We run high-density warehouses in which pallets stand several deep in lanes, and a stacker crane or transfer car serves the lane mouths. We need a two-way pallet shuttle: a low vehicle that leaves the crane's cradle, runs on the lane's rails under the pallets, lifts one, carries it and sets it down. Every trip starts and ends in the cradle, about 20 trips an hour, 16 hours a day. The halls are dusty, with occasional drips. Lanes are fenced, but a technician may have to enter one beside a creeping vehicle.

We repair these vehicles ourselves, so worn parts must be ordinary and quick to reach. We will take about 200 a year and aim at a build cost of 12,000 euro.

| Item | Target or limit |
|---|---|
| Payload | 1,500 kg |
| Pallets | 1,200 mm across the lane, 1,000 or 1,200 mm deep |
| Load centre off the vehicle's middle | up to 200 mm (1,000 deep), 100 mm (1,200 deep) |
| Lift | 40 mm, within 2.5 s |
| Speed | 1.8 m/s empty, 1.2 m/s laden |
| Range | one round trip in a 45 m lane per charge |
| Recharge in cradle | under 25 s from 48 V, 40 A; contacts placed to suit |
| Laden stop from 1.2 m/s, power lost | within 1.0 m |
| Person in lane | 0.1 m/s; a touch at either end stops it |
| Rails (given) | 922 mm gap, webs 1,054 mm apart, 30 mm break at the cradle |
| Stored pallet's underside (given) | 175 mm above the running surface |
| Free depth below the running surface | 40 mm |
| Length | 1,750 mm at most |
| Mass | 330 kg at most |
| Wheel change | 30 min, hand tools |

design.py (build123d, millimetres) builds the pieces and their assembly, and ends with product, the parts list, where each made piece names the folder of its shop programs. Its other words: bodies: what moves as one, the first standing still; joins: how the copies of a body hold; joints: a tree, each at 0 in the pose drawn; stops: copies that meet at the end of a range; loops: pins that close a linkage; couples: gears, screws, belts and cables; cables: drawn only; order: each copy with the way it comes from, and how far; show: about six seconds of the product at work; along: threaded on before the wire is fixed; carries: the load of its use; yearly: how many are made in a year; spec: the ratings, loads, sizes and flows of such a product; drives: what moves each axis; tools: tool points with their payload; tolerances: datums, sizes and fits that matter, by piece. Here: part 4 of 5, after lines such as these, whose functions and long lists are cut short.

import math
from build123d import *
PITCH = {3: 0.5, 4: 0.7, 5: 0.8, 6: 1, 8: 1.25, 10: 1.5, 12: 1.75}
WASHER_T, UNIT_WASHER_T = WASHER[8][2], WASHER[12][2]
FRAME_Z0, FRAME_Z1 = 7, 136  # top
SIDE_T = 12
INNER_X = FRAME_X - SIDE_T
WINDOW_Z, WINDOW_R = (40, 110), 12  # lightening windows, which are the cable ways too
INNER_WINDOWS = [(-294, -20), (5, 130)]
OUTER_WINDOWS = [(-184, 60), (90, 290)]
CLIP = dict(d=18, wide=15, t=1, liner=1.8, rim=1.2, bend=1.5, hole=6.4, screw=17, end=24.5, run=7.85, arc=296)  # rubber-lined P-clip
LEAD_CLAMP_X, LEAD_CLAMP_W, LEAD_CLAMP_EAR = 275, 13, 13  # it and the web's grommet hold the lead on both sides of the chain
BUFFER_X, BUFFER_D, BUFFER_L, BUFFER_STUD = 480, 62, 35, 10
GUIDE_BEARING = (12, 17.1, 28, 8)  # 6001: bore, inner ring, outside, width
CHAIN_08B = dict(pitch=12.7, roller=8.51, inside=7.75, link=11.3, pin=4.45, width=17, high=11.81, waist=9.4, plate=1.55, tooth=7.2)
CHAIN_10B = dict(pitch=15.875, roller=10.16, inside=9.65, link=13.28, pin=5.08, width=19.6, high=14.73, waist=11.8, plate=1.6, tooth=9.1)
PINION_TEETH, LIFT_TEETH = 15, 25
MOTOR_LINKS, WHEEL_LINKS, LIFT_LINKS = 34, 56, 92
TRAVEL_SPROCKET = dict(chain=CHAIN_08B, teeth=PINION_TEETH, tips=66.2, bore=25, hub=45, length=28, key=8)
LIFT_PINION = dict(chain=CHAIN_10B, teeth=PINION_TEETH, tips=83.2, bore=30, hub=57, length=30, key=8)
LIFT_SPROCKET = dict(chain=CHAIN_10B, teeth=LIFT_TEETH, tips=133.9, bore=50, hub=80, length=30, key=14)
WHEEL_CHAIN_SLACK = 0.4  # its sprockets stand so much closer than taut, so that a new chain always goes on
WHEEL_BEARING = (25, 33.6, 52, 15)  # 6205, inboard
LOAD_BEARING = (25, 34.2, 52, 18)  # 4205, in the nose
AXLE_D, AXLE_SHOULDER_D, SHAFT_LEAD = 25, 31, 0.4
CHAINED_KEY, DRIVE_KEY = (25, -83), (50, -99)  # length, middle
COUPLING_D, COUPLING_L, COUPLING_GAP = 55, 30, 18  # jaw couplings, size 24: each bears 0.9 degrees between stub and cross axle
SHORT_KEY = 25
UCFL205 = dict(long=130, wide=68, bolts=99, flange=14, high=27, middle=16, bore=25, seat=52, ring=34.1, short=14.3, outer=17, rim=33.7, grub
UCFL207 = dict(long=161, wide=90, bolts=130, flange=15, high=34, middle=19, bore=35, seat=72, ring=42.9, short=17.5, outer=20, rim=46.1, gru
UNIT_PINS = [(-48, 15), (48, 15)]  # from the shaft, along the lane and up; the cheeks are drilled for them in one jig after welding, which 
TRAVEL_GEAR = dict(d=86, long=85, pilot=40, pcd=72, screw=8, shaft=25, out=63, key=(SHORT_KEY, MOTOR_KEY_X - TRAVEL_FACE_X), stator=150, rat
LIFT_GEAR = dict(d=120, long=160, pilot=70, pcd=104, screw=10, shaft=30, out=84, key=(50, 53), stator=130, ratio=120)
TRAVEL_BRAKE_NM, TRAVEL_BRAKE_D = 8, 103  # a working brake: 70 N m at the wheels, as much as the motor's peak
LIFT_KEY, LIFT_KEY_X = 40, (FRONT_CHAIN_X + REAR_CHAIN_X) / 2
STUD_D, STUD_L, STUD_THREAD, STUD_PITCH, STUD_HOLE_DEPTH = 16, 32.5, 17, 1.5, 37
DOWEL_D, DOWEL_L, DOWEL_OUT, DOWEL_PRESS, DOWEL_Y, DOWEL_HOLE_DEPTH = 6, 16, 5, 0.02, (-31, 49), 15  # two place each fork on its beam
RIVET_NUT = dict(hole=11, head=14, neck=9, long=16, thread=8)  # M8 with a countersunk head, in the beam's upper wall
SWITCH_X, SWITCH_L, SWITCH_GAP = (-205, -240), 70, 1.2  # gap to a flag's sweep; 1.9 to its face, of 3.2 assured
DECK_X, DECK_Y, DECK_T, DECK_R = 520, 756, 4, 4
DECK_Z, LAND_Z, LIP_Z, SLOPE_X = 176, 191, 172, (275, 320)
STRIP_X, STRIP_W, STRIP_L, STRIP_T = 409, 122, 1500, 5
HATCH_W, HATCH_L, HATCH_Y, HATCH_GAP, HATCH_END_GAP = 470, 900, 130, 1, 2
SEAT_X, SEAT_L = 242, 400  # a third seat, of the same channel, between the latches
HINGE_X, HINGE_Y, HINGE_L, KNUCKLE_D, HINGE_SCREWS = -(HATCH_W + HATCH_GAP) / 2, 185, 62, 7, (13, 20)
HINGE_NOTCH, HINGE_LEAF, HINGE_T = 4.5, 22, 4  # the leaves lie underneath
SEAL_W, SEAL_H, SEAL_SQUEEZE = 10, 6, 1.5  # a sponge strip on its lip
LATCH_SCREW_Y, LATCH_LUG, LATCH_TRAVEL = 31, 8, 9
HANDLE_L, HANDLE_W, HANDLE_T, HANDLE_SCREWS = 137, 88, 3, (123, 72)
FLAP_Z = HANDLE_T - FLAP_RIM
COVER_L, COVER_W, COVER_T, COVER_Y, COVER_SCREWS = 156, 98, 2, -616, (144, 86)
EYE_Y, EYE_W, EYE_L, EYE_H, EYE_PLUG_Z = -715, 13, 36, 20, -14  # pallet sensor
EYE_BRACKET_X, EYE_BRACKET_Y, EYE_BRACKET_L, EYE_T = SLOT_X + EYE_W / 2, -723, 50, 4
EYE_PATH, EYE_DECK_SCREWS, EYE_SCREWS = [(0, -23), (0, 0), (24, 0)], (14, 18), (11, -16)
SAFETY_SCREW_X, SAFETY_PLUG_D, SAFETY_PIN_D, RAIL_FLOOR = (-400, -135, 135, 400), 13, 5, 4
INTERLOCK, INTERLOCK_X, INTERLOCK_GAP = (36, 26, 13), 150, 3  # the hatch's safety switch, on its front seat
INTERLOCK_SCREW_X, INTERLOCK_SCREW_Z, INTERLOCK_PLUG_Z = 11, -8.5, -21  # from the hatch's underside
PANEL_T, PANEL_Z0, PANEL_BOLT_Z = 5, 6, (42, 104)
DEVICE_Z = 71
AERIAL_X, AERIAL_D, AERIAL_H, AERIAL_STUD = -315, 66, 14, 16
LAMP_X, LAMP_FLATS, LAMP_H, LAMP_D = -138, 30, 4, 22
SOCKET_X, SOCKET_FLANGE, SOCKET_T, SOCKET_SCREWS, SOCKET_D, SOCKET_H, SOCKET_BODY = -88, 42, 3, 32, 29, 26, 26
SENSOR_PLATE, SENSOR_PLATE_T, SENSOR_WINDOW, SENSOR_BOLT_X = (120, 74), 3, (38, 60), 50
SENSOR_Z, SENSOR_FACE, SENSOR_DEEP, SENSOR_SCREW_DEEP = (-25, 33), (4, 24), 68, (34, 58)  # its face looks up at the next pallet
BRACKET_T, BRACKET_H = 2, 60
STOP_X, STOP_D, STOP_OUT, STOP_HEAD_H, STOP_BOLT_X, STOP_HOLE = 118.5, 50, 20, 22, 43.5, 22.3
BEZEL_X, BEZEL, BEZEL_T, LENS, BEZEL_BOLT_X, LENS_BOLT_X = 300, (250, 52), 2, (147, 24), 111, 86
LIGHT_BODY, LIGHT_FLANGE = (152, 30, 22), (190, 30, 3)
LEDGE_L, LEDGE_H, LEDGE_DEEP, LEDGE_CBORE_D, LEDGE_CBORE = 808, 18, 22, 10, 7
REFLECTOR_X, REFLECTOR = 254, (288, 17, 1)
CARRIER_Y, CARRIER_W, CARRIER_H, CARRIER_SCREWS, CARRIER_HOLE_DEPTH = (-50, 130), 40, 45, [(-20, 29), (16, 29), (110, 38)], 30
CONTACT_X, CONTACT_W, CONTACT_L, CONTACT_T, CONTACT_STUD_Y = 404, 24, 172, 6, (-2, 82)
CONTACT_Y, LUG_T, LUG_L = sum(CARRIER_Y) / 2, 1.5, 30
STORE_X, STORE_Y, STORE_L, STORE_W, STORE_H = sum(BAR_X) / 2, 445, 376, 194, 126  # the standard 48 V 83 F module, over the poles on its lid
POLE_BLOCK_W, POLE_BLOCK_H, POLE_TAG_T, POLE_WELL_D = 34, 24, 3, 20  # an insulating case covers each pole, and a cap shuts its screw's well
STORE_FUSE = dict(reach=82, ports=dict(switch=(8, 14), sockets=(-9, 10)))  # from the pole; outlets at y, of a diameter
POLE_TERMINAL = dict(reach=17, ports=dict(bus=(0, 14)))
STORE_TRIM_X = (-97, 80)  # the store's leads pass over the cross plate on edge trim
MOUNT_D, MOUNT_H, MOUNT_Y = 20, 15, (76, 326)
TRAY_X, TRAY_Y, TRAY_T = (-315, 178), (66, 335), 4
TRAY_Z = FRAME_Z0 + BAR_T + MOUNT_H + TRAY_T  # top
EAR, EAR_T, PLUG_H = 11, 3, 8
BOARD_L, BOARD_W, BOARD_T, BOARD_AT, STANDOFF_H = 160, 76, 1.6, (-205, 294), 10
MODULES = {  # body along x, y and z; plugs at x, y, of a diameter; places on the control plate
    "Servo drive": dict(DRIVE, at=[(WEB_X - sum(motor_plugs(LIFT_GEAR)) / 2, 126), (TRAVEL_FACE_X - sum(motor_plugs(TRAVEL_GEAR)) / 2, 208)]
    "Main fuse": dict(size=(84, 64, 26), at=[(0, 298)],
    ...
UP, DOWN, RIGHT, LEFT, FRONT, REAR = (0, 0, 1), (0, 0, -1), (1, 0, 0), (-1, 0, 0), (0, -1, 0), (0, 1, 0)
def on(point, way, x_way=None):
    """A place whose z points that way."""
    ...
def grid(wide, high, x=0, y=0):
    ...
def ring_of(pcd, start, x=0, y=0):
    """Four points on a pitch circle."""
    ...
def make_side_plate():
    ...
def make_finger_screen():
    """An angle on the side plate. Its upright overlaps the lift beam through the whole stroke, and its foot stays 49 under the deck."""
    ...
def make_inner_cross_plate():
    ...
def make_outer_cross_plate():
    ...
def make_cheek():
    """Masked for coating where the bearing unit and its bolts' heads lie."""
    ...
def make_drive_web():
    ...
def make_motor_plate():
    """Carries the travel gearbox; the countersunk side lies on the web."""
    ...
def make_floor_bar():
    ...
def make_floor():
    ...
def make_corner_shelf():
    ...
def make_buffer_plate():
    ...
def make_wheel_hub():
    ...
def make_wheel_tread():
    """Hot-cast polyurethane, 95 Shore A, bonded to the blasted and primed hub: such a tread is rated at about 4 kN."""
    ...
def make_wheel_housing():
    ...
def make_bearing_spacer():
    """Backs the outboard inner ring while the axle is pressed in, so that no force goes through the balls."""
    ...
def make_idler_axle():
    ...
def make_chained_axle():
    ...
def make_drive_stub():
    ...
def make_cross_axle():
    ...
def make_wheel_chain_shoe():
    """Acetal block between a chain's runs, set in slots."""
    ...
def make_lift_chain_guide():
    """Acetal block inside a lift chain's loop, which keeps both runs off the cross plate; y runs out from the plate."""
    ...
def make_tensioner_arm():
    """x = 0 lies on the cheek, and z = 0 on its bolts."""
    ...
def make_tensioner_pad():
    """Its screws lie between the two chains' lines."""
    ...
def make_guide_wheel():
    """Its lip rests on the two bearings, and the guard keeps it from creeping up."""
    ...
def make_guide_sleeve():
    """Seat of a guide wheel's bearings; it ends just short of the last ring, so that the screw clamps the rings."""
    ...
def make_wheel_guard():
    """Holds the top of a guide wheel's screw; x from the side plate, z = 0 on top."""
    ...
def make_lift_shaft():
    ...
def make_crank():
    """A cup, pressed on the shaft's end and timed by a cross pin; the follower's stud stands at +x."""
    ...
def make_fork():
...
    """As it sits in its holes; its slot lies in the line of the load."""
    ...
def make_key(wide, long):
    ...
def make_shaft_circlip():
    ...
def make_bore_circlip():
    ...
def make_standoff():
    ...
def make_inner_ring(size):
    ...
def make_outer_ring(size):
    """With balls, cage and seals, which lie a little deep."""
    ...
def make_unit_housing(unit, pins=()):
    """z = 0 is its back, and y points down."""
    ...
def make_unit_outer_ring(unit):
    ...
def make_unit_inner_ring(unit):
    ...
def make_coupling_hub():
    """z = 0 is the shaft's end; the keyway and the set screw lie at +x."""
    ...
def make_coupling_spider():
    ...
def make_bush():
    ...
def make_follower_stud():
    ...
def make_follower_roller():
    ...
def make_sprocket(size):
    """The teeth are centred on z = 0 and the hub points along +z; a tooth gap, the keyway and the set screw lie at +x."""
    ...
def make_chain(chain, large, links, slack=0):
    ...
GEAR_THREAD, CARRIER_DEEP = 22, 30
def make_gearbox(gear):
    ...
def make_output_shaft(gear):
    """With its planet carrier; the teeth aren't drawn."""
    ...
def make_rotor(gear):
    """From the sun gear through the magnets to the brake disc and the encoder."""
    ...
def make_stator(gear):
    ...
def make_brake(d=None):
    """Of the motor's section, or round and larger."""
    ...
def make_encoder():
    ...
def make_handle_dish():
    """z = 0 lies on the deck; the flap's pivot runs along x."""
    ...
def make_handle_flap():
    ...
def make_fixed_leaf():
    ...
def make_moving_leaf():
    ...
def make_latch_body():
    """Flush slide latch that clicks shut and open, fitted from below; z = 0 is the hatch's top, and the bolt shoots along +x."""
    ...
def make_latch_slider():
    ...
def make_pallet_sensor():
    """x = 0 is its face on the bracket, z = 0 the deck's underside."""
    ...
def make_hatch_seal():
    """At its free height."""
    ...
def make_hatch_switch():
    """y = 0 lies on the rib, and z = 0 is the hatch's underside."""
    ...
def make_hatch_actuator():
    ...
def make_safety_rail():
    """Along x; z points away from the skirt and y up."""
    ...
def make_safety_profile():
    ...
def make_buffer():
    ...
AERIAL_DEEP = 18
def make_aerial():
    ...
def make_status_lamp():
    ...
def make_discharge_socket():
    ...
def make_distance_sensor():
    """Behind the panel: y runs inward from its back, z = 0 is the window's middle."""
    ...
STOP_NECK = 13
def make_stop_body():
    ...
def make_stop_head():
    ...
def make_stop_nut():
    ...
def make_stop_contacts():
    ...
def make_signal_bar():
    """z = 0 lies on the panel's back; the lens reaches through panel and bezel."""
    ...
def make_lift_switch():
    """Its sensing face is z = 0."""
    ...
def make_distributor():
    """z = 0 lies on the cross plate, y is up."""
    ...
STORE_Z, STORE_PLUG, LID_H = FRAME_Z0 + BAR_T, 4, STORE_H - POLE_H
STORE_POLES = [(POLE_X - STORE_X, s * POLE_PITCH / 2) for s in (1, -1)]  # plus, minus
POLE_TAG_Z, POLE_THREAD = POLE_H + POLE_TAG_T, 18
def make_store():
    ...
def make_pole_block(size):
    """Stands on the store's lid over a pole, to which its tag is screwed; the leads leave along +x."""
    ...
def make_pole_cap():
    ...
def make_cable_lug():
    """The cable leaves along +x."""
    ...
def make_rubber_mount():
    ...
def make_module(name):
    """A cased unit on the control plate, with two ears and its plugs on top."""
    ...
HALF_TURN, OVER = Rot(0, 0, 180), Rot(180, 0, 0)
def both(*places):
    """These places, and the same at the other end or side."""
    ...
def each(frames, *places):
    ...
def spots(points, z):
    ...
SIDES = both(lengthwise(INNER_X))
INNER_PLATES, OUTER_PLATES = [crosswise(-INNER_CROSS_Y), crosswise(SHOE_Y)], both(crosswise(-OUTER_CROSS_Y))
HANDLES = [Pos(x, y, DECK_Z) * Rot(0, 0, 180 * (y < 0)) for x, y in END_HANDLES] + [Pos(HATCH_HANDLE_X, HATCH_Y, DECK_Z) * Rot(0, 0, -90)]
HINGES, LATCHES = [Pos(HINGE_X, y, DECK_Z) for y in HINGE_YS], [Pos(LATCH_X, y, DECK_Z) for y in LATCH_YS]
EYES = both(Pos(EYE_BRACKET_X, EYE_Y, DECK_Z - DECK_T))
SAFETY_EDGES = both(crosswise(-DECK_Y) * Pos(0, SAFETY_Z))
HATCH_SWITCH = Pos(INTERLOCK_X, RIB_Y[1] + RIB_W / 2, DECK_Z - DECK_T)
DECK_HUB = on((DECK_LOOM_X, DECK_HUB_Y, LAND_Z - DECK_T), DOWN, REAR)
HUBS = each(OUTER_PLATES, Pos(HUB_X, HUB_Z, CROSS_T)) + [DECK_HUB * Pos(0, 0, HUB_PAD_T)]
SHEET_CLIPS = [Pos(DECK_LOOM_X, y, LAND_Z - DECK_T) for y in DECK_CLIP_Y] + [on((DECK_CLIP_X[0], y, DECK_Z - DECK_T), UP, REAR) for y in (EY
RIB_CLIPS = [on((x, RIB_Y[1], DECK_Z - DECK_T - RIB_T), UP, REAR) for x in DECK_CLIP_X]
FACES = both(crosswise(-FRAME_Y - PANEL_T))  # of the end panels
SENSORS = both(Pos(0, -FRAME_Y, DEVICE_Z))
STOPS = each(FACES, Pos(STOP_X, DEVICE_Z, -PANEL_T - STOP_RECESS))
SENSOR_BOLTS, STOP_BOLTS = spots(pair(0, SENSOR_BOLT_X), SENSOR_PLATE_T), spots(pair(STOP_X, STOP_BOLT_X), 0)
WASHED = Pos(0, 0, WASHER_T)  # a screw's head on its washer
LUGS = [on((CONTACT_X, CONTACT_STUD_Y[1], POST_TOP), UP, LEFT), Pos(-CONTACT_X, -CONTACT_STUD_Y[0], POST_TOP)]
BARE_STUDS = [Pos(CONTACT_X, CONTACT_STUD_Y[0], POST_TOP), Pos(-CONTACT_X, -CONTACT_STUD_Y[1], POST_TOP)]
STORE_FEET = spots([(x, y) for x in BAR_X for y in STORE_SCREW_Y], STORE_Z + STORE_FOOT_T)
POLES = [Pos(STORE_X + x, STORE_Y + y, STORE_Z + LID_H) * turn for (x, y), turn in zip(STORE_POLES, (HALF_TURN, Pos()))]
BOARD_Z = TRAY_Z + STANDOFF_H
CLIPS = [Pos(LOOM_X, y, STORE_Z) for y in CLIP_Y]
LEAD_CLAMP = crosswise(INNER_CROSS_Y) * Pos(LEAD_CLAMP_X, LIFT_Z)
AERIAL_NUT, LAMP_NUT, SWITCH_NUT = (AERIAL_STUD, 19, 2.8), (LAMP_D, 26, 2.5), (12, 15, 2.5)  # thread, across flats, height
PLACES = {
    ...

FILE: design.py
    "Hatch seat": [Pos(SEAT_X, HATCH_Y, DECK_Z - DECK_T) * Rot(0, 0, 90) * OVER],
    "Hatch gutter": [Pos(0, HATCH_Y)],
    "Hatch seal": [Pos(GUTTER_PATH[-1][0] - SEAL_W / 2 - 1, HATCH_Y, GUTTER_LIP_Z)],
    "Distributor pad": [DECK_HUB],
    "Deck clip": SHEET_CLIPS + RIB_CLIPS,
    "Load strip": both(Pos(0, 0, LAND_Z)),
    "Strip screw": spots(LAND_TAPS, LAND_Z + STRIP_T),
    "Beam screw": spots(LAND_HOLES, LAND_Z + STRIP_T),
    "Hatch": [Pos(0, 0, DECK_Z - DECK_T)],
    "Fixed hinge leaf": HINGES,
    "Moving hinge leaf": HINGES,
    "Deck screw": spots(FIXED_LEAF_SCREWS + EYE_DECK_HOLES, DECK_Z),
    "Hatch screw": spots(MOVING_LEAF_SCREWS, DECK_Z),
    "Latch screw": spots(LATCH_SCREWS, DECK_Z),
    "Latch body": LATCHES,
    "Latch slider": LATCHES,
    "Hatch switch": [HATCH_SWITCH],
    "Hatch switch screw": each([HATCH_SWITCH], *[on((s * INTERLOCK_SCREW_X, INTERLOCK[2], INTERLOCK_SCREW_Z), REAR) for s in (-1, 1)]),
    "Hatch actuator": [HATCH_SWITCH * Pos(0, INTERLOCK[2] + INTERLOCK_GAP, 0)],
    "Handle dish": HANDLES,
    "Handle flap": each(HANDLES, Pos(0, 0, FLAP_Z)),
    "Handle screw": each(HANDLES, *spots(grid(*HANDLE_SCREWS), HANDLE_T)),
    "Service cover": [Pos(0, COVER_Y, DECK_Z)],
    "Cover screw": spots(COVER_HOLES, DECK_Z + COVER_T),
    "Pallet sensor bracket": each(EYES, Pos(0, EYE_BRACKET_Y - EYE_Y, 0)),
    "Pallet sensor": EYES,
    "Pallet sensor screw": each(EYES, *[on((EYE_T, s * EYE_SCREWS[0], EYE_SCREWS[1]), RIGHT) for s in (-1, 1)]),
    "Safety edge rail": [SAFETY_EDGES[0], SAFETY_EDGES[1] * HALF_TURN],  # both leads leave on the left
    "Safety edge profile": SAFETY_EDGES,
    "Safety edge screw": each(SAFETY_EDGES, *[Pos(x, 0, -DECK_T) * OVER for x in SAFETY_SCREW_X]),
    "End panel": each(FACES, Pos(0, 0, -PANEL_T)),
    "Panel washer": each(FACES, *spots(PANEL_BOLTS, 0)),
    "Panel bolt": each(FACES, *spots(PANEL_BOLTS, WASHER_T)),
    "Ledge": each(FACES, Pos(0, LEDGE_Z)),
    "Ledge screw": each(FACES, Pos(0, LEDGE_Z, LEDGE_DEEP - LEDGE_CBORE)),
    "Ledge bolt": each(each(FACES, *spots(LEDGE_BOLTS, -PANEL_T)), OVER),
    "Reflector": each(FACES, *[Pos(s * REFLECTOR_X, LEDGE_Z, LEDGE_DEEP) for s in (-1, 1)]),
    "Aerial": each(FACES, Pos(AERIAL_X, DEVICE_Z)),
    "Aerial nut": each(FACES, Pos(AERIAL_X, DEVICE_Z, -PANEL_T) * OVER),
    "Status lamp": each(FACES, Pos(LAMP_X, DEVICE_Z)),
    "Lamp nut": each(FACES, Pos(LAMP_X, DEVICE_Z, -PANEL_T) * OVER),
    "Discharge socket": each(FACES, Pos(SOCKET_X, DEVICE_Z)),
    "Socket screw": each(FACES, *spots(grid(SOCKET_SCREWS, SOCKET_SCREWS, SOCKET_X, DEVICE_Z), SOCKET_T)),
    "Sensor plate": each(FACES, Pos(0, DEVICE_Z)),
    "Sensor bracket": each(SENSORS, on((0, 0, 0), REAR, RIGHT), on((0, 0, 0), REAR, LEFT)),
    "Distance sensor": SENSORS,
    "Sensor screw": each(SENSORS, *[on((side * (SENSOR_WINDOW[0] / 2 + BRACKET_T), y, 0), (side, 0, 0)) for side in (1, -1) for y in SENSOR_SCREW_DEEP]),
    "Device washer": each(FACES, *SENSOR_BOLTS, *STOP_BOLTS),
    "Device bolt": each(each(FACES, *SENSOR_BOLTS), WASHED),
    "Stop bolt": each(each(FACES, *STOP_BOLTS), WASHED),
    "Device nut": each(each(FACES, *spots(pair(0, SENSOR_BOLT_X) + pair(STOP_X, STOP_BOLT_X), -PANEL_T - BRACKET_T)), OVER),
    "Stop bracket": each(SENSORS, on((STOP_X, 0, 0), REAR)),
    "Stop button body": STOPS,
    "Stop button head": STOPS,
    "Stop button nut": STOPS,
    "Stop button contacts": STOPS,
    "Bezel": each(FACES, Pos(BEZEL_X, DEVICE_Z)),
    "Signal bar": each(FACES, Pos(BEZEL_X, DEVICE_Z, -PANEL_T)),
    "Bezel screw": each(FACES, *spots(pair(BEZEL_X, BEZEL_BOLT_X), BEZEL_T)),
    "Bezel bolt": each(FACES, *spots(pair(BEZEL_X, LENS_BOLT_X), BEZEL_T)),
    "Bezel nut": each(each(FACES, *spots(pair(BEZEL_X, LENS_BOLT_X), -PANEL_T - LIGHT_FLANGE[2])), OVER),
    "Distributor": HUBS,
    "Distributor screw": each(HUBS, *spots(HUB_EARS, EAR_T)),
    "Contact carrier": both(Pos(INNER_X, 0, FRAME_Z0)),
    "Carrier screw": each(SIDES, *spots(CARRIER_SCREWS, SIDE_T)),
    "Contact bar": both(Pos(CONTACT_X, CONTACT_Y, FRAME_Z0) * OVER),
    "Contact post": both(*[Pos(CONTACT_X, y, FRAME_Z0) for y in CONTACT_STUD_Y]),
    "Contact screw": both(*[Pos(CONTACT_X, y, FRAME_Z0 - CONTACT_T) * OVER for y in CONTACT_STUD_Y]),
    "Cable lug": LUGS,
    "Contact washer": BARE_STUDS,
    "Contact nut": each(LUGS, Pos(0, 0, LUG_T)) + each(BARE_STUDS, WASHED),
    "Clip band": CLIPS,
    "Clip liner": CLIPS,
    "Clip screw": each(CLIPS, Pos(CLIP["screw"], 0, 2 * CLIP["t"] + 0.2)),
    "Lead clamp": [LEAD_CLAMP],
    "Lead clamp screw": [LEAD_CLAMP * Pos(0, LEAD_CLAMP_EAR, EAR_T)],
    "Edge trim": [plate * Pos(windows[0][0] + WINDOW_R, WINDOW_Z[0]) for plates, windows in ((INNER_PLATES, INNER_WINDOWS), (OUTER_PLATES, OUTER_WINDOWS)) for plate in plates]
                 + [INNER_PLATES[1] * Pos(x, FRAME_Z1) for x in STORE_TRIM_X],
    "Supercapacitor store": [Pos(STORE_X, STORE_Y, STORE_Z)],
    "Store washer": STORE_FEET,
    "Store screw": each(STORE_FEET, WASHED),
    "Store fuse": POLES[:1],
    "Pole terminal": POLES[1:],
    "Pole screw": each(POLES, Pos(0, 0, POLE_TAG_Z)),
    "Pole cap": each(POLES, Pos(0, 0, POLE_BLOCK_H)),
    "Rubber mount": spots(MOUNTS, STORE_Z),
    "Control plate": [Pos(0, 0, TRAY_Z - TRAY_T)],
    "Mount screw": spots(MOUNTS, TRAY_Z),
    **{name: spots(module["at"], TRAY_Z) for name, module in MODULES.items()},
    "Module screw": spots(MODULE_SCREWS + HOOD_SCREWS, TRAY_Z + EAR_T),
    "Standoff": spots(STANDOFFS, TRAY_Z),
    "Control board": [Pos(*BOARD_AT, BOARD_Z)],
    "Board screw": spots(STANDOFFS, BOARD_Z + BOARD_T),
    "Board cover": [Pos(*BOARD_AT, TRAY_Z)],
}


def placed(name, piece):
    return [place * piece for place in PLACES[name]]


if __name__ == "__main__":
    assembly = Compound(children=[
        *placed("Side plate", make_side_plate()),  # Side plate
        *placed("Inner cross plate", make_inner_cross_plate()),  # Inner cross plate
        *placed("Outer cross plate", make_outer_cross_plate()),  # Outer cross plate
        *placed("Cheek", make_cheek()),  # Cheek
        *placed("Drive web", make_drive_web()),  # Drive web
        *placed("Floor bar", make_floor_bar()),  # Floor bar
        *placed("Corner shelf", make_corner_shelf()),  # Corner shelf
        *placed("Buffer plate", make_buffer_plate()),  # Buffer plate
        *placed("Buffer", make_buffer()),  # Buffer
        *placed("Rail sensor", make_pallet_sensor()),  # Rail sensor
        *placed("Rail sensor screw", make_sunk_screw(3, 20)),  # Rail sensor screw
        *placed("Grommet", make_grommet()),  # Grommet
        *placed("Finger screen", make_finger_screen()),  # Finger screen
        *placed("Screen screw", make_button_screw(4, 8)),  # Screen screw
        *placed("Floor", make_floor()),  # Floor
        *placed("Floor bolt", make_hex_bolt(6, 12)),  # Floor bolt
        *placed("Wheel hub", make_wheel_hub()),  # Wheel hub
        *placed("Wheel tread", make_wheel_tread()),  # Wheel tread
        *placed("Wheel screw", make_cap_screw(6, 20)),  # Wheel screw
        *placed("Wheel housing", make_wheel_housing()),  # Wheel housing
        *placed("Housing screw", make_sunk_screw(6, 20)),  # Housing screw
        *placed("Wheel bearing outer ring", make_outer_ring(WHEEL_BEARING)),  # Wheel bearing outer ring
        *placed("Wheel bearing inner ring", make_inner_ring(WHEEL_BEARING)),  # Wheel bearing inner ring
        *placed("Load bearing outer ring", make_outer_ring(LOAD_BEARING)),  # Load bearing outer ring
        *placed("Load bearing inner ring", make_inner_ring(LOAD_BEARING)),  # Load bearing inner ring
        *placed("Bearing spacer", make_bearing_spacer()),  # Bearing spacer
        *placed("Bore circlip", make_bore_circlip()),  # Bore circlip
        *placed("Shaft circlip", make_shaft_circlip()),  # Shaft circlip
        *placed("Drive stub", make_drive_stub()),  # Drive stub
        *placed("Chained axle", make_chained_axle()),  # Chained axle
        *placed("Idler axle", make_idler_axle()),  # Idler axle
        *placed("Cross axle", make_cross_axle()),  # Cross axle
        *placed("Coupling hub", make_coupling_hub()),  # Coupling hub
        *placed("Coupling spider", make_coupling_spider()),  # Coupling spider
        *placed("Coupling screw", make_set_screw(6, 10)),  # Coupling screw
        *placed("Axle bearing housing", make_unit_housing(UCFL205)),  # Axle bearing housing
        *placed("Axle bearing outer ring", make_unit_outer_ring(UCFL205)),  # Axle bearing outer ring
        *placed("Axle bearing inner ring", make_unit_inner_ring(UCFL205)),  # Axle bearing inner ring
        *placed("Long key", make_key(8, DRIVE_KEY[0])),  # Long key
        *placed("Short key", make_key(8, SHORT_KEY)),  # Short key
        *placed("Travel sprocket", make_sprocket(TRAVEL_SPROCKET)),  # Travel sprocket
        *placed("Travel sprocket screw", make_set_screw(6, 6)),  # Travel sprocket screw
        *placed("Motor chain", make_chain(CHAIN_08B, PINION_TEETH, MOTOR_LINKS)),  # Motor chain
        *placed("Wheel chain", make_chain(CHAIN_08B, PINION_TEETH, WHEEL_LINKS, WHEEL_CHAIN_SLACK)),  # Wheel chain
        *placed("Wheel chain shoe", make_wheel_chain_shoe()),  # Wheel chain shoe
        *placed("Shoe washer", make_washer(6)),  # Shoe washer
        *placed("Shoe screw", make_cap_screw(6, 30)),  # Shoe screw
        *placed("Travel gearbox", make_gearbox(TRAVEL_GEAR)),  # Travel gearbox
        *placed("Travel output shaft", make_output_shaft(TRAVEL_GEAR)),  # Travel output shaft
        *placed("Travel stator", make_stator(TRAVEL_GEAR)),  # Travel stator
        *placed("Travel rotor", make_rotor(TRAVEL_GEAR)),  # Travel rotor
        *placed("Travel brake", make_brake(TRAVEL_BRAKE_D)),  # Travel brake
        *placed("Travel encoder", make_encoder()),  # Travel encoder
        *placed("Motor plate", make_motor_plate()),  # Motor plate
        *placed("Motor plate bolt", make_flange_bolt(8, 20)),  # Motor plate bolt
        *placed("Travel gearbox screw", make_sunk_screw(8, 20)),  # Travel gearbox screw
        *placed("Lift gearbox", make_gearbox(LIFT_GEAR)),  # Lift gearbox
        *placed("Lift output shaft", make_output_shaft(LIFT_GEAR)),  # Lift output shaft
        *placed("Lift stator", make_stator(LIFT_GEAR)),  # Lift stator
        *placed("Lift rotor", make_rotor(LIFT_GEAR)),  # Lift rotor
        *placed("Lift brake", make_brake()),  # Lift brake
        *placed("Lift encoder", make_encoder()),  # Lift encoder
        *placed("Lift gearbox screw", make_sunk_screw(10, 30)),  # Lift gearbox screw
        *placed("Lift pinion", make_sprocket(LIFT_PINION)),  # Lift pinion
        *placed("Lift sprocket", make_sprocket(LIFT_SPROCKET)),  # Lift sprocket
        *placed("Lift sprocket screw", make_set_screw(6, 10)),  # Lift sprocket screw
        *placed("Lift key", make_key(LIFT_SPROCKET["key"], LIFT_KEY)),  # Lift key
        *placed("Lift chain", make_chain(CHAIN_10B, LIFT_TEETH, LIFT_LINKS)),  # Lift chain
        *placed("Lift chain guide", make_lift_chain_guide()),  # Lift chain guide
        *placed("Tensioner arm", make_tensioner_arm()),  # Tensioner arm
        *placed("Tensioner pad", make_tensioner_pad()),  # Tensioner pad
        *placed("Pad screw", make_sunk_screw(4, 10)),  # Pad screw
        *placed("Tensioner bolt", make_flange_bolt(8, 16)),  # Tensioner bolt
        *placed("Lift shaft", make_lift_shaft()),  # Lift shaft
        *placed("Lift bearing housing", make_unit_housing(UCFL207, UNIT_PINS)),  # Lift bearing housing
        *placed("Lift bearing outer ring", make_unit_outer_ring(UCFL207)),  # Lift bearing outer ring
        *placed("Lift bearing inner ring", make_unit_inner_ring(UCFL207)),  # Lift bearing inner ring
        *placed("Bearing washer", make_washer(12)),  # Bearing washer
        *placed("Bearing bolt", make_flange_bolt(12, 50)),  # Bearing bolt
        *placed("Bearing nut", make_nut(12)),  # Bearing nut
        *placed("Bearing pin", make_spring_pin()),  # Bearing pin
        *placed("Axle bearing bolt", make_hex_bolt(12, 35)),  # Axle bearing bolt
        *placed("Crank", make_crank()),  # Crank
        *placed("Cross pin", make_cross_pin()),  # Cross pin
        *placed("Follower stud", make_follower_stud()),  # Follower stud
        *placed("Follower roller", make_follower_roller()),  # Follower roller
        *placed("Switch flag", make_cap_screw(8, 16)),  # Switch flag
        *placed("Lift switch", make_lift_switch()),  # Lift switch
        *placed("Switch nut", make_nut(*SWITCH_NUT)),  # Switch nut
        *placed("Fork", make_fork()),  # Fork
        *placed("Fork dowel", make_dowel(DOWEL_D, DOWEL_L)),  # Fork dowel
        *placed("Lift beam", make_lift_beam()),  # Lift beam
        *placed("Rivet nut", make_rivet_nut()),  # Rivet nut
        *placed("Fork screw", make_cap_screw(8, 20)),  # Fork screw
        *placed("Guide pin", make_guide_pin()),  # Guide pin
        *placed("Pin screw", make_flange_bolt(8, 20)),  # Pin screw
        *placed("Guide block", make_guide_block()),  # Guide block
        *placed("Guide bush", make_bush()),  # Guide bush
        *placed("Block screw", make_cap_screw(6, 55)),  # Block screw
        *placed("Guide wheel", make_guide_wheel()),  # Guide wheel
        *placed("Guide bearing outer ring", make_outer_ring(GUIDE_BEARING)),  # Guide bearing outer ring
        *placed("Guide bearing inner ring", make_inner_ring(GUIDE_BEARING)),  # Guide bearing inner ring
        *placed("Guide sleeve", make_guide_sleeve()),  # Guide sleeve
        *placed("Guide washer", make_washer(8)),  # Guide washer
        *placed("Guide screw", make_button_screw(8, 50)),  # Guide screw
        *placed("Guide nut", make_nut(8)),  # Guide nut
        *placed("Wheel guard", make_wheel_guard()),  # Wheel guard
        *placed("Guard bolt", make_hex_bolt(6, 12)),  # Guard bolt
        *placed("Front deck sheet", make_front_deck_sheet()),  # Front deck sheet
        *placed("Rear deck sheet", make_rear_deck_sheet()),  # Rear deck sheet
        *placed("Deck skirt", make_deck_skirt()),  # Deck skirt
        *placed("Deck rib", make_deck_rib()),  # Deck rib
        *placed("Hatch seat", make_hatch_seat()),  # Hatch seat
        *placed("Hatch gutter", make_hatch_gutter()),  # Hatch gutter
        *placed("Hatch seal", make_hatch_seal()),  # Hatch seal
        *placed("Distributor pad", make_distributor_pad()),  # Distributor pad
        *placed("Deck clip", make_deck_clip()),  # Deck clip
        *placed("Load strip", make_load_strip()),  # Load strip
        *placed("Strip screw", make_sunk_screw(4, 10)),  # Strip screw
        *placed("Beam screw", make_sunk_screw(8, 25)),  # Beam screw
        *placed("Hatch", make_hatch()),  # Hatch
        *placed("Fixed hinge leaf", make_fixed_leaf()),  # Fixed hinge leaf
        *placed("Moving hinge leaf", make_moving_leaf()),  # Moving hinge leaf
        *placed("Deck screw", make_sunk_screw(4, 8)),  # Deck screw
        *placed("Hatch screw", make_sunk_screw(4, 8)),  # Hatch screw
        *placed("Latch screw", make_sunk_screw(4, 12)),  # Latch screw
        *placed("Latch body", make_latch_body()),  # Latch body
        *placed("Latch slider", make_latch_slider()),  # Latch slider
        *placed("Hatch switch", make_hatch_switch()),  # Hatch switch
        *placed("Hatch switch screw", make_cap_screw(3, 16)),  # Hatch switch screw
        *placed("Hatch actuator", make_hatch_actuator()),  # Hatch actuator
        *placed("Handle dish", make_handle_dish()),  # Handle dish
        *placed("Handle flap", make_handle_flap()),  # Handle flap
        *placed("Handle screw", make_button_screw(4, 8)),  # Handle screw
        *placed("Service cover", make_service_cover()),  # Service cover
        *placed("Cover screw", make_sunk_screw(3, 8)),  # Cover screw
        *placed("Pallet sensor bracket", make_pallet_sensor_bracket()),  # Pallet sensor bracket
        *placed("Pallet sensor", make_pallet_sensor()),  # Pallet sensor
        *placed("Pallet sensor screw", make_cap_screw(3, 10)),  # Pallet sensor screw
        *placed("Safety edge rail", make_safety_rail()),  # Safety edge rail
        *placed("Safety edge profile", make_safety_profile()),  # Safety edge profile
        *placed("Safety edge screw", make_sunk_screw(4, 8)),  # Safety edge screw
        *placed("End panel", make_end_panel()),  # End panel
        *placed("Panel washer", make_washer(8)),  # Panel washer
        *placed("Panel bolt", make_hex_bolt(8, 20)),  # Panel bolt
        *placed("Ledge", make_ledge()),  # Ledge
        *placed("Ledge screw", make_cap_screw(5, 20)),  # Ledge screw
        *placed("Ledge bolt", make_cap_screw(6, 16)),  # Ledge bolt
        *placed("Reflector", make_reflector()),  # Reflector
        *placed("Aerial", make_aerial()),  # Aerial
        *placed("Aerial nut", make_nut(*AERIAL_NUT)),  # Aerial nut
        *placed("Status lamp", make_status_lamp()),  # Status lamp
        *placed("Lamp nut", make_nut(*LAMP_NUT)),  # Lamp nut
        *placed("Discharge socket", make_discharge_socket()),  # Discharge socket
        *placed("Socket screw", make_sunk_screw(3, 8)),  # Socket screw
        *placed("Sensor plate", make_sensor_plate()),  # Sensor plate
        *placed("Sensor bracket", make_sensor_bracket()),  # Sensor bracket
        *placed("Distance sensor", make_distance_sensor()),  # Distance sensor
        *placed("Sensor screw", make_cap_screw(4, 10)),  # Sensor screw
        *placed("Device washer", make_washer(6)),  # Device washer
        *placed("Device bolt", make_hex_bolt(6, 20)),  # Device bolt
        *placed("Stop bolt", make_hex_bolt(6, 16)),  # Stop bolt
        *placed("Device nut", make_nut(6)),  # Device nut
        *placed("Stop bracket", make_stop_bracket()),  # Stop bracket
        *placed("Stop button body", make_stop_body()),  # Stop button body
        *placed("Stop button head", make_stop_head()),  # Stop button head
        *placed("Stop button nut", make_stop_nut()),  # Stop button nut
        *placed("Stop button contacts", make_stop_contacts()),  # Stop button contacts
        *placed("Bezel", make_bezel()),  # Bezel
        *placed("Signal bar", make_signal_bar()),  # Signal bar
        *placed("Bezel screw", make_flange_bolt(5, 10)),  # Bezel screw
        *placed("Bezel bolt", make_flange_bolt(5, 16)),  # Bezel bolt
        *placed("Bezel nut", make_nut(5)),  # Bezel nut
        *placed("Distributor", make_distributor()),  # Distributor
        *placed("Distributor screw", make_cap_screw(4, 8)),  # Distributor screw
        *placed("Contact carrier", make_contact_carrier()),  # Contact carrier
        *placed("Carrier screw", make_sunk_screw(8, 35)),  # Carrier screw
        *placed("Contact bar", make_contact_bar()),  # Contact bar
        *placed("Contact post", make_contact_post()),  # Contact post

        *placed("Contact screw", make_sunk_screw(6, 60)),  # Contact screw
        *placed("Cable lug", make_cable_lug()),  # Cable lug
        *placed("Contact washer", make_washer(6)),  # Contact washer
        *placed("Contact nut", make_nut(6)),  # Contact nut
        *placed("Clip band", make_clip_band()),  # Clip band
        *placed("Clip liner", make_clip_liner()),  # Clip liner
        *placed("Clip screw", make_cap_screw(6, 10)),  # Clip screw
        *placed("Lead clamp", make_lead_clamp()),  # Lead clamp
        *placed("Lead clamp screw", make_cap_screw(4, 8)),  # Lead clamp screw
        *placed("Edge trim", make_edge_trim()),  # Edge trim
        *placed("Supercapacitor store", make_store()),  # Supercapacitor store
        *placed("Store washer", make_washer(8)),  # Store washer
        *placed("Store screw", make_cap_screw(8, 16)),  # Store screw
        *placed("Store fuse", make_pole_block(STORE_FUSE)),  # Store fuse
        *placed("Pole terminal", make_pole_block(POLE_TERMINAL)),  # Pole terminal
        *placed("Pole screw", make_button_screw(8, 16)),  # Pole screw
        *placed("Pole cap", make_pole_cap()),  # Pole cap
        *placed("Rubber mount", make_rubber_mount()),  # Rubber mount
        *placed("Control plate", make_control_plate()),  # Control plate
        *placed("Mount screw", make_cap_screw(6, 10)),  # Mount screw
        *placed("Servo drive", make_module("Servo drive")),  # Servo drive
        *placed("Main fuse", make_module("Main fuse")),  # Main fuse
        *placed("Socket block", make_module("Socket block")),  # Socket block
        *placed("Contactor", make_module("Contactor")),  # Contactor
        *placed("Bus block", make_module("Bus block")),  # Bus block
        *placed("Charge diode", make_module("Charge diode")),  # Charge diode
        *placed("Converter", make_module("Converter")),  # Converter
        *placed("Main switch", make_module("Main switch")),  # Main switch
        *placed("Safety relay", make_module("Safety relay")),  # Safety relay
        *placed("Wi-Fi client", make_module("Wi-Fi client")),  # Wi-Fi client
        *placed("Deck socket", make_module("Deck socket")),  # Deck socket
        *placed("Module screw", make_cap_screw(4, 8)),  # Module screw
        *placed("Standoff", make_standoff()),  # Standoff
        *placed("Control board", make_control_board()),  # Control board
        *placed("Board screw", make_cap_screw(3, 6)),  # Board screw
        *placed("Board cover", make_board_cover()),  # Board cover
    ])


# ================================================================ the product: pieces
GREY, YELLOW, PALE_BLUE, HANDLE_GREY, PALE_PLASTIC = "#5c5c5e paint", "#d0c224 paint", "#ccd6ee paint", "#8e8c88 paint", "#e4e4d2 plastic"
ZINC, BLACKENED = "zinc steel", "blackened steel"
AXLE_STEEL, STAINLESS_BAR, ACETAL = "alloy steel 42CrMo4", "stainless steel 303", "acetal (POM)"
TRAVEL_UNIT = f"servo gearmotor 48 V 1000 W, wound for 3000 rpm at three quarters of that voltage, with planetary gearbox 8:1, 24 V working brake of {TRAVEL_BRAKE_NM} N m and encoder"
LIFT_UNIT = "servo gearmotor 48 V 750 W, wound for 3000 rpm at three quarters of that voltage, with planetary gearbox 120:1, 24 V brake of 4.5 N m and encoder"
BEARING_4205 = "double-row deep groove ball bearing 4205-2RS C3, 25 x 52 x 18, 14.6 kN static"
AXLE_BEARING = "oval flanged bearing unit UCFL205, shaft 25, bolts 99 apart"
LIFT_BEARING = "oval flanged bearing unit UCFL207, shaft 35, bolts 130 apart, drilled for two 8 mm locating pins"
FOLLOWER = "sealed needle cam follower KR35-PP, crowned roller 35 x 18, stud M16 x 1.5"
P_CLIP = "P-clip 18 mm, band 15 wide, rubber-lined steel, M6"
HINGE, LATCH = "concealed hatch hinge 62 mm, stainless", "flush slide latch 67 x 48 with a detent at each end, so that it stays open"
HANDLE = "recessed folding handle 137 x 88 with return spring"
SAFETY_EDGE = "safety edge 19 x 30 with switch strip on a rail, 8.2 kohm"
STOP_BUTTON = "emergency stop button 22 mm, head 50, twist to release, 2 NC 24 V 3 A"


def made(material, finish):
    return {"material": material, "finish": finish}


def bought(name, finish=None, grams=None, **more):
    return {word: value for word, value in dict(bought=name, finish=finish, grams=grams, **more).items() if value}


def stud(d, start, end, pitch=None):
    return {"male": True, "d": d, "pitch": pitch or PITCH[d], "from": [0, 0, start], "to": [0, 0, end]}


def tapped(d, mouth, way, deep, pitch=None):
    """A bought piece's tapped hole, in a face that looks that way."""
    return {"male": False, "d": d, "pitch": pitch or PITCH[d], "from": list(mouth), "to": list(Vector(mouth) - Vector(way) * deep)}


def flange_bolt(d, long, grams):
    return bought(f"hex flange bolt M{d} x {long}, class 8.8, zinc plated, DIN 6921", ZINC, grams, material="steel, class 8.8", threads=[stud(d, -2 * PITCH[d], -long)])


def gearbox_threads(gear):
    return [tapped(gear["screw"], (x, y, 0), UP, GEAR_THREAD) for x, y in ring_of(gear["pcd"], 45)]


def sprocket_thread(size):
    return [tapped(6, (size["hub"] / 2, 0, size["length"] / 2), RIGHT, (size["hub"] - size["bore"]) / 2)]


def lock_thread(nut, pitch):
    return [tapped(nut[0], (0, 0, nut[2]), UP, nut[2], pitch)]


def leaf_threads(side):
    return [tapped(4, (side * HINGE_SCREWS[0], s * HINGE_SCREWS[1], -DECK_T), UP, HINGE_T) for s in (-1, 1)]


EYE_THREADS = [tapped(3, (0, s * EYE_SCREWS[0], EYE_SCREWS[1]), RIGHT, EYE_W) for s in (-1, 1)]
PIECES = {
    "Side plate": made("structural steel S355", GREY),
    "Inner cross plate": made("structural steel S355", GREY),
    "Outer cross plate": made("structural steel S355", GREY),
    "Cheek": made("structural steel S355", GREY),
    "Drive web": made("structural steel S355", GREY),
    "Floor bar": made("mild steel S235", GREY),
    "Corner shelf": made("structural steel S355", GREY),
    "Buffer plate": made("structural steel S355", GREY),
    "Buffer": bought("rubber buffer 62 x 35 with stud M10 x 10", "black rubber", 160, material="rubber NR", threads=[stud(10, 0, -BUFFER_STUD)]),
    "Rail sensor": bought("light sensor with background suppression, range 20 to 80 mm, 24 V PNP", "black plastic", 20, threads=EYE_THREADS),
    "Rail sensor screw": bought("ISO10642 M3x20", ZINC),
    "Grommet": bought("rubber grommet for a 12 mm hole, 12 x 8, 12 mm panel", "black rubber", 2, material="rubber", flexible=True),
    "Finger screen": made("aluminium 6063-T6", GREY),
    "Screen screw": bought("ISO7380 M4x8"),
    "Floor": made("aluminium 5052-H32", "aluminium"),
    "Floor bolt": bought("ISO4017 M6x12"),
    "Wheel hub": made("steel C45", ZINC),
    "Wheel tread": made("rubber PU", "#ee6a3e plastic"),  # cross-linked polyurethane of 95 Shore A
    "Wheel screw": bought("ISO4762 M6x20", ZINC),
    "Wheel housing": made("steel C45", BLACKENED),
    "Housing screw": bought("ISO10642 M6x20", ZINC),
    "Wheel bearing outer ring": bought("BEARING 6205"),
    "Wheel bearing inner ring": bought("BEARING 6205"),
    "Load bearing outer ring": bought(BEARING_4205, "steel", 110),
    "Load bearing inner ring": bought(BEARING_4205, "steel", 55),
    "Bearing spacer": made("mild steel S235", "steel"),
    "Bore circlip": bought("bore circlip DIN 472 52 x 2, groove 55 x 2.15", BLACKENED, 8.8, material="spring steel", flexible=True),
    "Shaft circlip": bought("shaft circlip DIN 471 25 x 1.2, groove 23.9 x 1.3", BLACKENED, 1.8, material="spring steel", flexible=True),
    "Drive stub": made(AXLE_STEEL, "steel"),
    "Chained axle": made(AXLE_STEEL, "steel"),
    "Idler axle": made(AXLE_STEEL, "steel"),
    "Cross axle": made("steel C45", "steel"),
    "Coupling hub": bought("jaw coupling hub, size 24, 55 x 30, bore 25, keyway 8", "aluminium", 180, material="aluminium 6061-T6", threads=[tapped(6, (COUPLING_D / 2, 0, -COUPLING_L / 2), RIGHT, (COUPLING_D - AXLE_D) / 2)]),
    "Coupling spider": bought("jaw coupling spider, size 24, 98 Shore A, 60 N m rated, 120 N m peak", "#c8281e plastic", 18, material="TPU"),
    "Coupling screw": bought("ISO4026 M6x10"),
    "Axle bearing housing": bought(AXLE_BEARING, "green paint", 430, material="cast iron"),
    "Axle bearing outer ring": bought(AXLE_BEARING, "steel", 105),
    "Axle bearing inner ring": bought(AXLE_BEARING, "steel", 86),
    "Long key": bought("parallel key DIN6885 A 8 x 7 x 50, steel C45", "steel", 21, material="steel C45"),
    "Short key": bought("parallel key DIN6885 A 8 x 7 x 25, steel C45", "steel", 10, material="steel C45"),
    "Travel sprocket": bought("sprocket 08B-1, 15 teeth, bore 25, keyway 8", "steel", 303, material="steel C45", threads=sprocket_thread(TRAVEL_SPROCKET)),
    "Travel sprocket screw": bought("ISO4026 M6x6"),
    "Motor chain": bought(f"roller chain 08B-1, simplex, {MOTOR_LINKS} pitches", BLACKENED, round(8.9 * MOTOR_LINKS)),
    "Wheel chain": bought(f"roller chain 08B-1, simplex, {WHEEL_LINKS} pitches", BLACKENED, round(8.9 * WHEEL_LINKS)),
    "Wheel chain shoe": made(ACETAL, "white plastic"),
    "Shoe washer": bought("ISO7089 M6"),
    "Shoe screw": bought("ISO4762 M6x30"),
    "Travel gearbox": bought(TRAVEL_UNIT, "steel", 2000, threads=gearbox_threads(TRAVEL_GEAR)),
    "Travel output shaft": bought(TRAVEL_UNIT, "steel", 1000),
    "Travel stator": bought(TRAVEL_UNIT, "black paint", 2600),
    "Travel rotor": bought(TRAVEL_UNIT, "steel", 900),
    "Travel brake": bought(TRAVEL_UNIT, "black paint", 900),
    "Travel encoder": bought(TRAVEL_UNIT, "black plastic", 180),
    "Motor plate": made("structural steel S355", ZINC),
    "Motor plate bolt": flange_bolt(8, 20, 17.1),
    "Travel gearbox screw": bought("ISO10642 M8x20"),
    "Lift gearbox": bought(LIFT_UNIT, "steel", 5800, threads=gearbox_threads(LIFT_GEAR)),
    "Lift output shaft": bought(LIFT_UNIT, "steel", 3400),
    "Lift stator": bought(LIFT_UNIT, "black paint", 2200),
    "Lift rotor": bought(LIFT_UNIT, "steel", 780),
    "Lift brake": bought(LIFT_UNIT, "black paint", 900),
    "Lift encoder": bought(LIFT_UNIT, "black plastic", 180),
    "Lift gearbox screw": bought("ISO10642 M10x30"),
    "Lift pinion": bought("sprocket 10B-1, 15 teeth, bore 30, keyway 8", "steel", 560, material="steel C45", threads=sprocket_thread(LIFT_PINION)),
    "Lift sprocket": bought("sprocket 10B-1, 25 teeth, bore 50, keyway 14", "steel", 1180, material="steel C45", threads=sprocket_thread(LIFT_SPROCKET)),
    "Lift sprocket screw": bought("ISO4026 M6x10"),
    "Lift key": bought("parallel key DIN6885 A 14 x 9 x 40, steel C45", "steel", 37, material="steel C45"),
    "Lift chain": bought(f"roller chain 10B-1, simplex, {LIFT_LINKS} pitches", BLACKENED, round(15.1 * LIFT_LINKS)),
    "Lift chain guide": made(ACETAL, "white plastic"),
    "Tensioner arm": made("structural steel S355", ZINC),
    "Tensioner pad": made(ACETAL, "white plastic"),
    "Pad screw": bought("ISO10642 M4x10", ZINC),
    "Tensioner bolt": flange_bolt(8, 16, 15.7),
    "Lift shaft": made(AXLE_STEEL, "steel"),
    "Lift bearing housing": bought(LIFT_BEARING, "green paint", 770, material="cast iron"),
    "Lift bearing outer ring": bought(LIFT_BEARING, "steel", 264),
    "Lift bearing inner ring": bought(LIFT_BEARING, "steel", 216),
    "Bearing washer": bought("heavy washer DIN 7349, 13 x 30 x 6, 300 HV", ZINC, 27, material="steel C45"),
    "Bearing bolt": flange_bolt(12, 50, 68),
    "Bearing nut": bought("ISO4032 M12"),
    "Bearing pin": bought("slotted spring pin ISO 8752 8 x 26, heavy duty, 42.76 kN", BLACKENED, 6, material="spring steel"),
    "Axle bearing bolt": bought("ISO4017 M12x35"),
    "Crank": made("steel C45", BLACKENED),
    "Cross pin": bought("slotted spring pin ISO 8752 10 x 60, heavy duty, 70.16 kN", BLACKENED, 22, material="spring steel"),
    "Follower stud": bought(FOLLOWER, "steel", 95, threads=[stud(STUD_D, STUD_THREAD - STUD_L, -STUD_L, STUD_PITCH)]),
    "Follower roller": bought(FOLLOWER, "steel", 75),
    "Switch flag": bought("ISO4762 M8x16"),
    "Lift switch": bought("inductive switch M12 x 1, range 4 mm, 24 V PNP", "nickel", 35, threads=[stud(12, 0, SWITCH_L, 1)]),
    "Switch nut": bought("lock nut M12x1", "nickel", 2, material="brass C360", threads=lock_thread(SWITCH_NUT, 1)),
    "Fork": made("steel C45", BLACKENED),
    "Fork dowel": bought("ISO2338 6x16"),
    "Lift beam": made("structural steel S355", GREY),
    "Rivet nut": bought("blind rivet nut M8, countersunk head, sheet 3.5-6, steel", ZINC, 6, material=ZINC, threads=[tapped(8, (0, 0, RIVET_NUT["thread"] - RIVET_NUT["long"]), UP, RIVET_NUT["thread"])]),
    "Fork screw": bought("ISO4762 M8x20"),
    "Guide pin": made("steel C45", "steel"),
    "Pin screw": flange_bolt(8, 20, 17.1),
    "Guide block": made("aluminium 6061-T6", "aluminium"),
    "Guide bush": bought("wrapped composite bush 20 x 23 x 25", "bronze", 19),
    "Block screw": bought("ISO4762 M6x55"),
    "Guide wheel": made(ACETAL, PALE_PLASTIC),
    "Guide bearing outer ring": bought("BEARING 6001"),
    "Guide bearing inner ring": bought("BEARING 6001"),
    "Guide sleeve": made(STAINLESS_BAR, "stainless steel"),
    "Guide washer": bought("ISO7089 M8"),
    "Guide screw": bought("ISO7380 M8x50", ZINC),
    "Guide nut": bought("ISO4032 M8"),
    "Wheel guard": made("mild steel S235", ZINC),
    "Guard bolt": bought("ISO4017 M6x12"),
    "Front deck sheet": made("mild steel S235", YELLOW),
    "Rear deck sheet": made("mild steel S235", YELLOW),
    "Deck skirt": made("mild steel S235", YELLOW),
    "Deck rib": made("mild steel S235", YELLOW),
    "Hatch seat": made("mild steel S235", YELLOW),
    "Hatch gutter": made("mild steel S235", YELLOW),
    "Hatch seal": bought("self-adhesive soft EPDM sponge strip 10 x 6, 860 long", "black rubber", 7, material="foam"),
    "Distributor pad": made("mild steel S235", YELLOW),
    "Deck clip": bought("self-adhesive cable clip 20 x 16, nylon", "black plastic", 1, material="PA6"),
    "Load strip": made("aluminium 5052-H32", "#f4f4f6 paint"),
    "Strip screw": bought("ISO10642 M4x10", ZINC),
    "Beam screw": bought("ISO10642 M8x25", ZINC),
    "Hatch": made("aluminium 5052-H32", YELLOW),
    "Fixed hinge leaf": bought(HINGE, "stainless steel", 42, threads=leaf_threads(-1)),
    "Moving hinge leaf": bought(HINGE, "stainless steel", 36, threads=leaf_threads(1)),
    "Deck screw": bought("ISO10642 M4x8", ZINC),
    "Hatch screw": bought("ISO10642 M4x8", ZINC),
    "Latch screw": bought("ISO10642 M4x12", ZINC),
    "Latch body": bought(LATCH, "#e2e2e2 plastic", 45, threads=[tapped(4, (0, s * LATCH_SCREW_Y, -DECK_T), UP, LATCH_LUG) for s in (-1, 1)]),
    "Latch slider": bought(LATCH, "#ececec plastic", 28),
    "Hatch switch": bought("coded safety switch 36 x 26 x 13, 24 V, two outputs, on within 5 mm, off from 15 mm", "#c8281e plastic", 25),
    "Hatch switch screw": bought("ISO4762 M3x16"),
    "Hatch actuator": bought("coded tag 36 x 26 x 13 for a guard interlock", "#c8281e plastic", 18, material="ABS"),
    "Handle dish": bought(HANDLE, HANDLE_GREY, 190),
    "Handle flap": bought(HANDLE, HANDLE_GREY, 110),
    "Handle screw": bought("ISO7380 M4x8", ZINC),
    "Service cover": made("aluminium 5052-H32", PALE_BLUE),
    "Cover screw": bought("ISO10642 M3x8", ZINC),
    "Pallet sensor bracket": made("aluminium 5052-H32", "aluminium"),
    "Pallet sensor": bought("diffuse light sensor, range 300 mm, 24 V PNP", "black plastic", 20, threads=EYE_THREADS),
    "Pallet sensor screw": bought("ISO4762 M3x10"),
    "Safety edge rail": bought(SAFETY_EDGE, "aluminium", 210, material="aluminium 6063-T6", threads=[tapped(4, (x, 0, 0), DOWN, RAIL_FLOOR) for x in SAFETY_SCREW_X]),
    "Safety edge profile": bought(SAFETY_EDGE, "#464646 rubber", 280, material="rubber EPDM"),
    "Safety edge screw": bought("ISO10642 M4x8", ZINC),
    "End panel": made("mild steel S235", GREY),
    "Panel washer": bought("ISO7089 M8"),
    "Panel bolt": bought("ISO4017 M8x20"),
    "Ledge": made("aluminium 6061-T6", GREY),
    "Ledge screw": bought("ISO4762 M5x20", ZINC),
    "Ledge bolt": bought("ISO4762 M6x16"),
    "Reflector": made("acrylic", "#e4f45a plastic"),
    "Aerial": bought("Wi-Fi puck aerial 2.4 and 5 GHz, stud M16 x 1.5", "#585858 plastic", 60, threads=[stud(AERIAL_STUD, 0, -AERIAL_DEEP, 1.5)]),
    "Aerial nut": bought("lock nut M16x1.5", "nickel", 3, material="brass C360", threads=lock_thread(AERIAL_NUT, 1.5)),
    "Status lamp": bought("panel lamp LED 24 V 0.5 W with a piezo key in its face, M22 x 1", "#b4c0dc plastic", 18, threads=[stud(LAMP_D, 0, -16, 1)]),
    "Lamp nut": bought("lock nut M22x1", "nickel", 4, material="brass C360", threads=lock_thread(LAMP_NUT, 1)),
    "Discharge socket": bought("flange socket, 2 poles, 60 V 50 A, with cap", "#22dc22 plastic", 55),
    "Socket screw": bought("ISO10642 M3x8", ZINC),
    "Sensor plate": made("mild steel S235", GREY),
    "Sensor bracket": made("mild steel S235", GREY),
    "Distance sensor": bought("laser distance sensor, 0.1 to 4 m, 24 V 2 W", "#eeeeee plastic", 150, threads=[tapped(4, (s * SENSOR_WINDOW[0] / 2, y, 0), (s, 0, 0), 10) for s in (-1, 1) for y in SENSOR_SCREW_DEEP]),
    "Sensor screw": bought("ISO4762 M4x10"),
    "Device washer": bought("ISO7089 M6"),
    "Device bolt": bought("ISO4017 M6x20"),
    "Stop bolt": bought("ISO4017 M6x16"),
    "Device nut": bought("ISO4032 M6"),
    "Stop bracket": made("mild steel S235", GREY),
    "Stop button body": bought(STOP_BUTTON, "black plastic", 14, threads=[stud(22, 0, -STOP_NECK, 1.5)]),
    "Stop button head": bought(STOP_BUTTON, "#f02c30 plastic", 24),
    "Stop button nut": bought(STOP_BUTTON, "black plastic", 4, threads=[tapped(22, (0, 0, -BRACKET_T), UP, 6, 1.5)]),
    "Stop button contacts": bought(STOP_BUTTON, "black plastic", 28),
    "Bezel": made("stainless steel 304", "stainless steel"),
    "Signal bar": bought("LED signal bar 24 V 3 W", "white plastic", 130),
    "Bezel screw": flange_bolt(5, 10, 4.2),
    "Bezel bolt": flange_bolt(5, 16, 5),
    "Bezel nut": bought("ISO4032 M5"),
    "Distributor": bought("passive sensor distributor, 8 ports M8 with two free signal cores each, and a trunk plug, 24 V 4 A", "black plastic", 120),
    "Distributor screw": bought("ISO4762 M4x8"),
    "Contact carrier": made(ACETAL, "black plastic"),
    "Carrier screw": bought("ISO10642 M8x35", ZINC),
    "Contact bar": made("copper", "copper"),
    "Contact post": made("copper", "copper"),
    "Contact screw": bought("ISO10642 M6x60", ZINC),
    "Cable lug": bought("tube cable lug 16 mm2, M6", "tin", 8, material="copper"),
    "Contact washer": bought("ISO7089 M6"),
    "Contact nut": bought("ISO4032 M6"),
    "Clip band": bought(P_CLIP, ZINC, 12.4, material=ZINC),
    "Clip liner": bought(P_CLIP, "black rubber", 2.5, material="rubber", flexible=True),
    "Clip screw": bought("ISO4762 M6x10"),
    "Lead clamp": bought("stand-off cable clamp for 7 mm, 16 high, M4, nylon", "black plastic", 4, material="PA6"),
    "Lead clamp screw": bought("ISO4762 M4x8"),
    "Edge trim": bought("clip-on edge trim for 6 mm plate, steel spring core, 100 long", "black rubber", 8, material="rubber EPDM"),
    "Supercapacitor store": bought("supercapacitor module 48 V 83 F, 418 x 194 x 126, with cell balancing, thermistor and over-voltage output", "aluminium", 10300,
                                   threads=[tapped(8, (x, y, STORE_H), UP, POLE_THREAD) for x, y in STORE_POLES]),
    "Store washer": bought("ISO7089 M8"),
    "Store screw": bought("ISO4762 M8x16"),
    "Store fuse": bought("touch-proof fuse holder for an M8 pole, with fuses of 100 A and 20 A, 80 V DC, breaking 20 kA", "#c8281e plastic", 140),
    "Pole terminal": bought("touch-proof angled terminal for an M8 pole, 16 mm2, 120 A", "black plastic", 45),
    "Pole screw": bought("ISO7380 M8x16", ZINC),
    "Pole cap": bought("insulating push-in cap for a 20 mm hole", "black rubber", 3, material="rubber EPDM"),
    "Rubber mount": bought("rubber mount 20 x 15, M6 stud and M6 nut", "black rubber", 16, material="rubber NR", threads=[stud(6, 0, -8), tapped(6, (0, 0, MOUNT_H), UP, 8)]),
    "Control plate": made("aluminium 5052-H32", "aluminium"),
    "Mount screw": bought("ISO4762 M6x10"),
    "Servo drive": bought("servo drive 48 V, 35 A rated, 100 A peak, CANopen, safe torque off, brake output with a supply terminal of its own", "#2c3038 paint", 520),
    "Main fuse": bought("fuse box 58 V: 60 A main, 60 A charge, 7.5 A control", "black plastic", 110),
    "Socket block": bought("touch-proof distribution block, 2 poles, 32 A", "#8c8c8c plastic", 50),
    "Contactor": bought("contactor 48 V 150 A, coil 24 V 2 W, with precharge", "black plastic", 330),
    "Bus block": bought("distribution block, 2 poles, 125 A, with slow 58 V fuses of 40 A and 30 A", "#8c8c8c plastic", 210),
    "Charge diode": bought("ideal diode module 150 V 80 A, with a cut-off that a 24 V input opens", "aluminium", 90),
    "Converter": bought("DC converter 18 to 60 V in, 24 V 4 A out, common minus", "aluminium", 210),
    "Main switch": bought("rotary battery isolator, 2 poles, 60 V 150 A, takes a padlock", "#c8281e plastic", 260),
    "Safety relay": bought("safety relay 24 V: two-channel stop and guard inputs, two inputs for 8.2 kohm edges, monitored reset, four outputs of 2 A", "#e6c800 plastic", 160),
    "Wi-Fi client": bought("Wi-Fi client 24 V 4 W, RS-232 port, two aerial plugs", "#46505a paint", 180),
    "Deck socket": bought("socket box M12, 12 poles, screw lock", "black plastic", 45),
    "Module screw": bought("ISO4762 M4x8"),
    "Standoff": bought("male-female hexagon standoff M3 x 10 + 6", "nickel", 2, material="brass C360", threads=[stud(3, 0, -6), tapped(3, (0, 0, STANDOFF_H), UP, 7)]),
    "Control board": made("FR4", "green plastic"),
    "Board screw": bought("ISO4762 M3x6"),
    "Board cover": made("PA12", "#8c8c8c plastic"),
}


def copies(name, *numbers):
    """The copies of these numbers, or all."""
    return [f"{name}-{n}" for n in numbers or range(1, len(PLACES[name]) + 1)]


def every(*names):
    return [copy for name in names for copy in copies(name)]


def share(k, of, *names):
    """The k-th of so many equal shares of the copies: those of one wheel, one shaft or one end."""
    return [copy for name in names for size in [len(PLACES[name]) // of] for copy in copies(name)[k * size:(k + 1) * size]]


# ================================================================ bodies and joins
WHEEL_NAMES = ["travel", "travel", "right chained wheel", "left chained wheel", "right inner idler", "left inner idler", "right outer idler", "left outer idler"]
STUB_AXLES = every("Drive stub", "Chained axle", "Idler axle")
STUB_KEYS = copies("Long key", 1, 2) + copies("Short key", 1, 2)
ENDS, CORNERS = ("front", "rear"), ("front right", "front left", "rear right", "rear left")


def turning_with_wheel(k):
    drive = [STUB_KEYS[k], f"Travel sprocket-{k + 1}", f"Travel sprocket screw-{k + 1}"] if k < 4 else []
    return [STUB_AXLES[k], *share(k, 8, "Wheel hub", "Wheel tread", "Wheel screw", "Wheel bearing inner ring", "Load bearing inner ring", "Bearing spacer", "Shaft circlip"), *drive]


def turning_with_lift_shaft(k):
    return share(k, 2, "Lift shaft", "Lift key", "Lift sprocket", "Lift bearing inner ring", "Crank", "Cross pin", "Follower stud") + copies("Lift sprocket screw", k + 3)


BODIES = {
    "frame": ["Side plate-1"],
    "travel": [*every("Cross axle", "Coupling hub", "Coupling spider", "Coupling screw", "Axle bearing inner ring"), *copies("Short key", 3, 4, 5), "Travel sprocket-5", "Travel sprocket screw-5",
               *turning_with_wheel(0), *turning_with_wheel(1)],
    **{WHEEL_NAMES[k]: turning_with_wheel(k) for k in range(2, 8)},
    "travel pinion": ["Travel output shaft-1", "Short key-6", "Travel sprocket-6", "Travel sprocket screw-6"],
    "travel rotor": ["Travel rotor-1"],
    "front lift shaft": turning_with_lift_shaft(0) + every("Switch flag"),
    "rear lift shaft": turning_with_lift_shaft(1),
    "lift pinions": ["Lift output shaft-1", "Long key-3", *every("Lift pinion"), *copies("Lift sprocket screw", 1, 2)],
    "lift rotor": ["Lift rotor-1"],
    **{f"{corner} roller": [roller] for corner, roller in zip(CORNERS, every("Follower roller"))},
    "deck": every("Front deck sheet", "Rear deck sheet", "Deck skirt", "Deck rib", "Hatch seat", "Hatch gutter", "Hatch seal", "Load strip", "Strip screw", "Beam screw", "Lift beam", "Rivet nut", "Fork", "Fork screw",
                  "Fork dowel", "Guide pin", "Pin screw", "Fixed hinge leaf", "Deck screw", "Service cover", "Cover screw", "Pallet sensor bracket", "Pallet sensor",
                  "Pallet sensor screw", "Safety edge rail", "Safety edge profile", "Safety edge screw", "Distributor pad", "Deck clip", "Hatch switch", "Hatch switch screw")
            + share(2, 3, "Distributor", "Distributor screw") + [copy for k in range(4) for copy in share(k, 5, "Handle dish", "Handle screw")],
    "hatch": every("Hatch", "Moving hinge leaf", "Hatch screw", "Latch body", "Latch screw", "Hatch actuator") + share(4, 5, "Handle dish", "Handle screw"),
    **{f"{end} latch": [slider] for end, slider in zip(ENDS, every("Latch slider"))},
    **{f"handle {k + 1}": [flap] for k, flap in enumerate(every("Handle flap"))},
    **{f"guide wheel {k + 1}": share(k, 2, "Guide wheel", "Guide bearing outer ring") for k in range(2)},
    **{f"{end} stop button": [head] for end, head in zip(ENDS, every("Stop button head"))},
}


def joined(kind, these, those):
    """Each of these copies with each of those."""
    return [[a, b, kind] for a in these for b in those]


def paired(kind, these, those):
    """Each of these copies with its equal share of those."""
    return [[these[k * len(these) // len(those)], b, kind] for k, b in enumerate(those)]
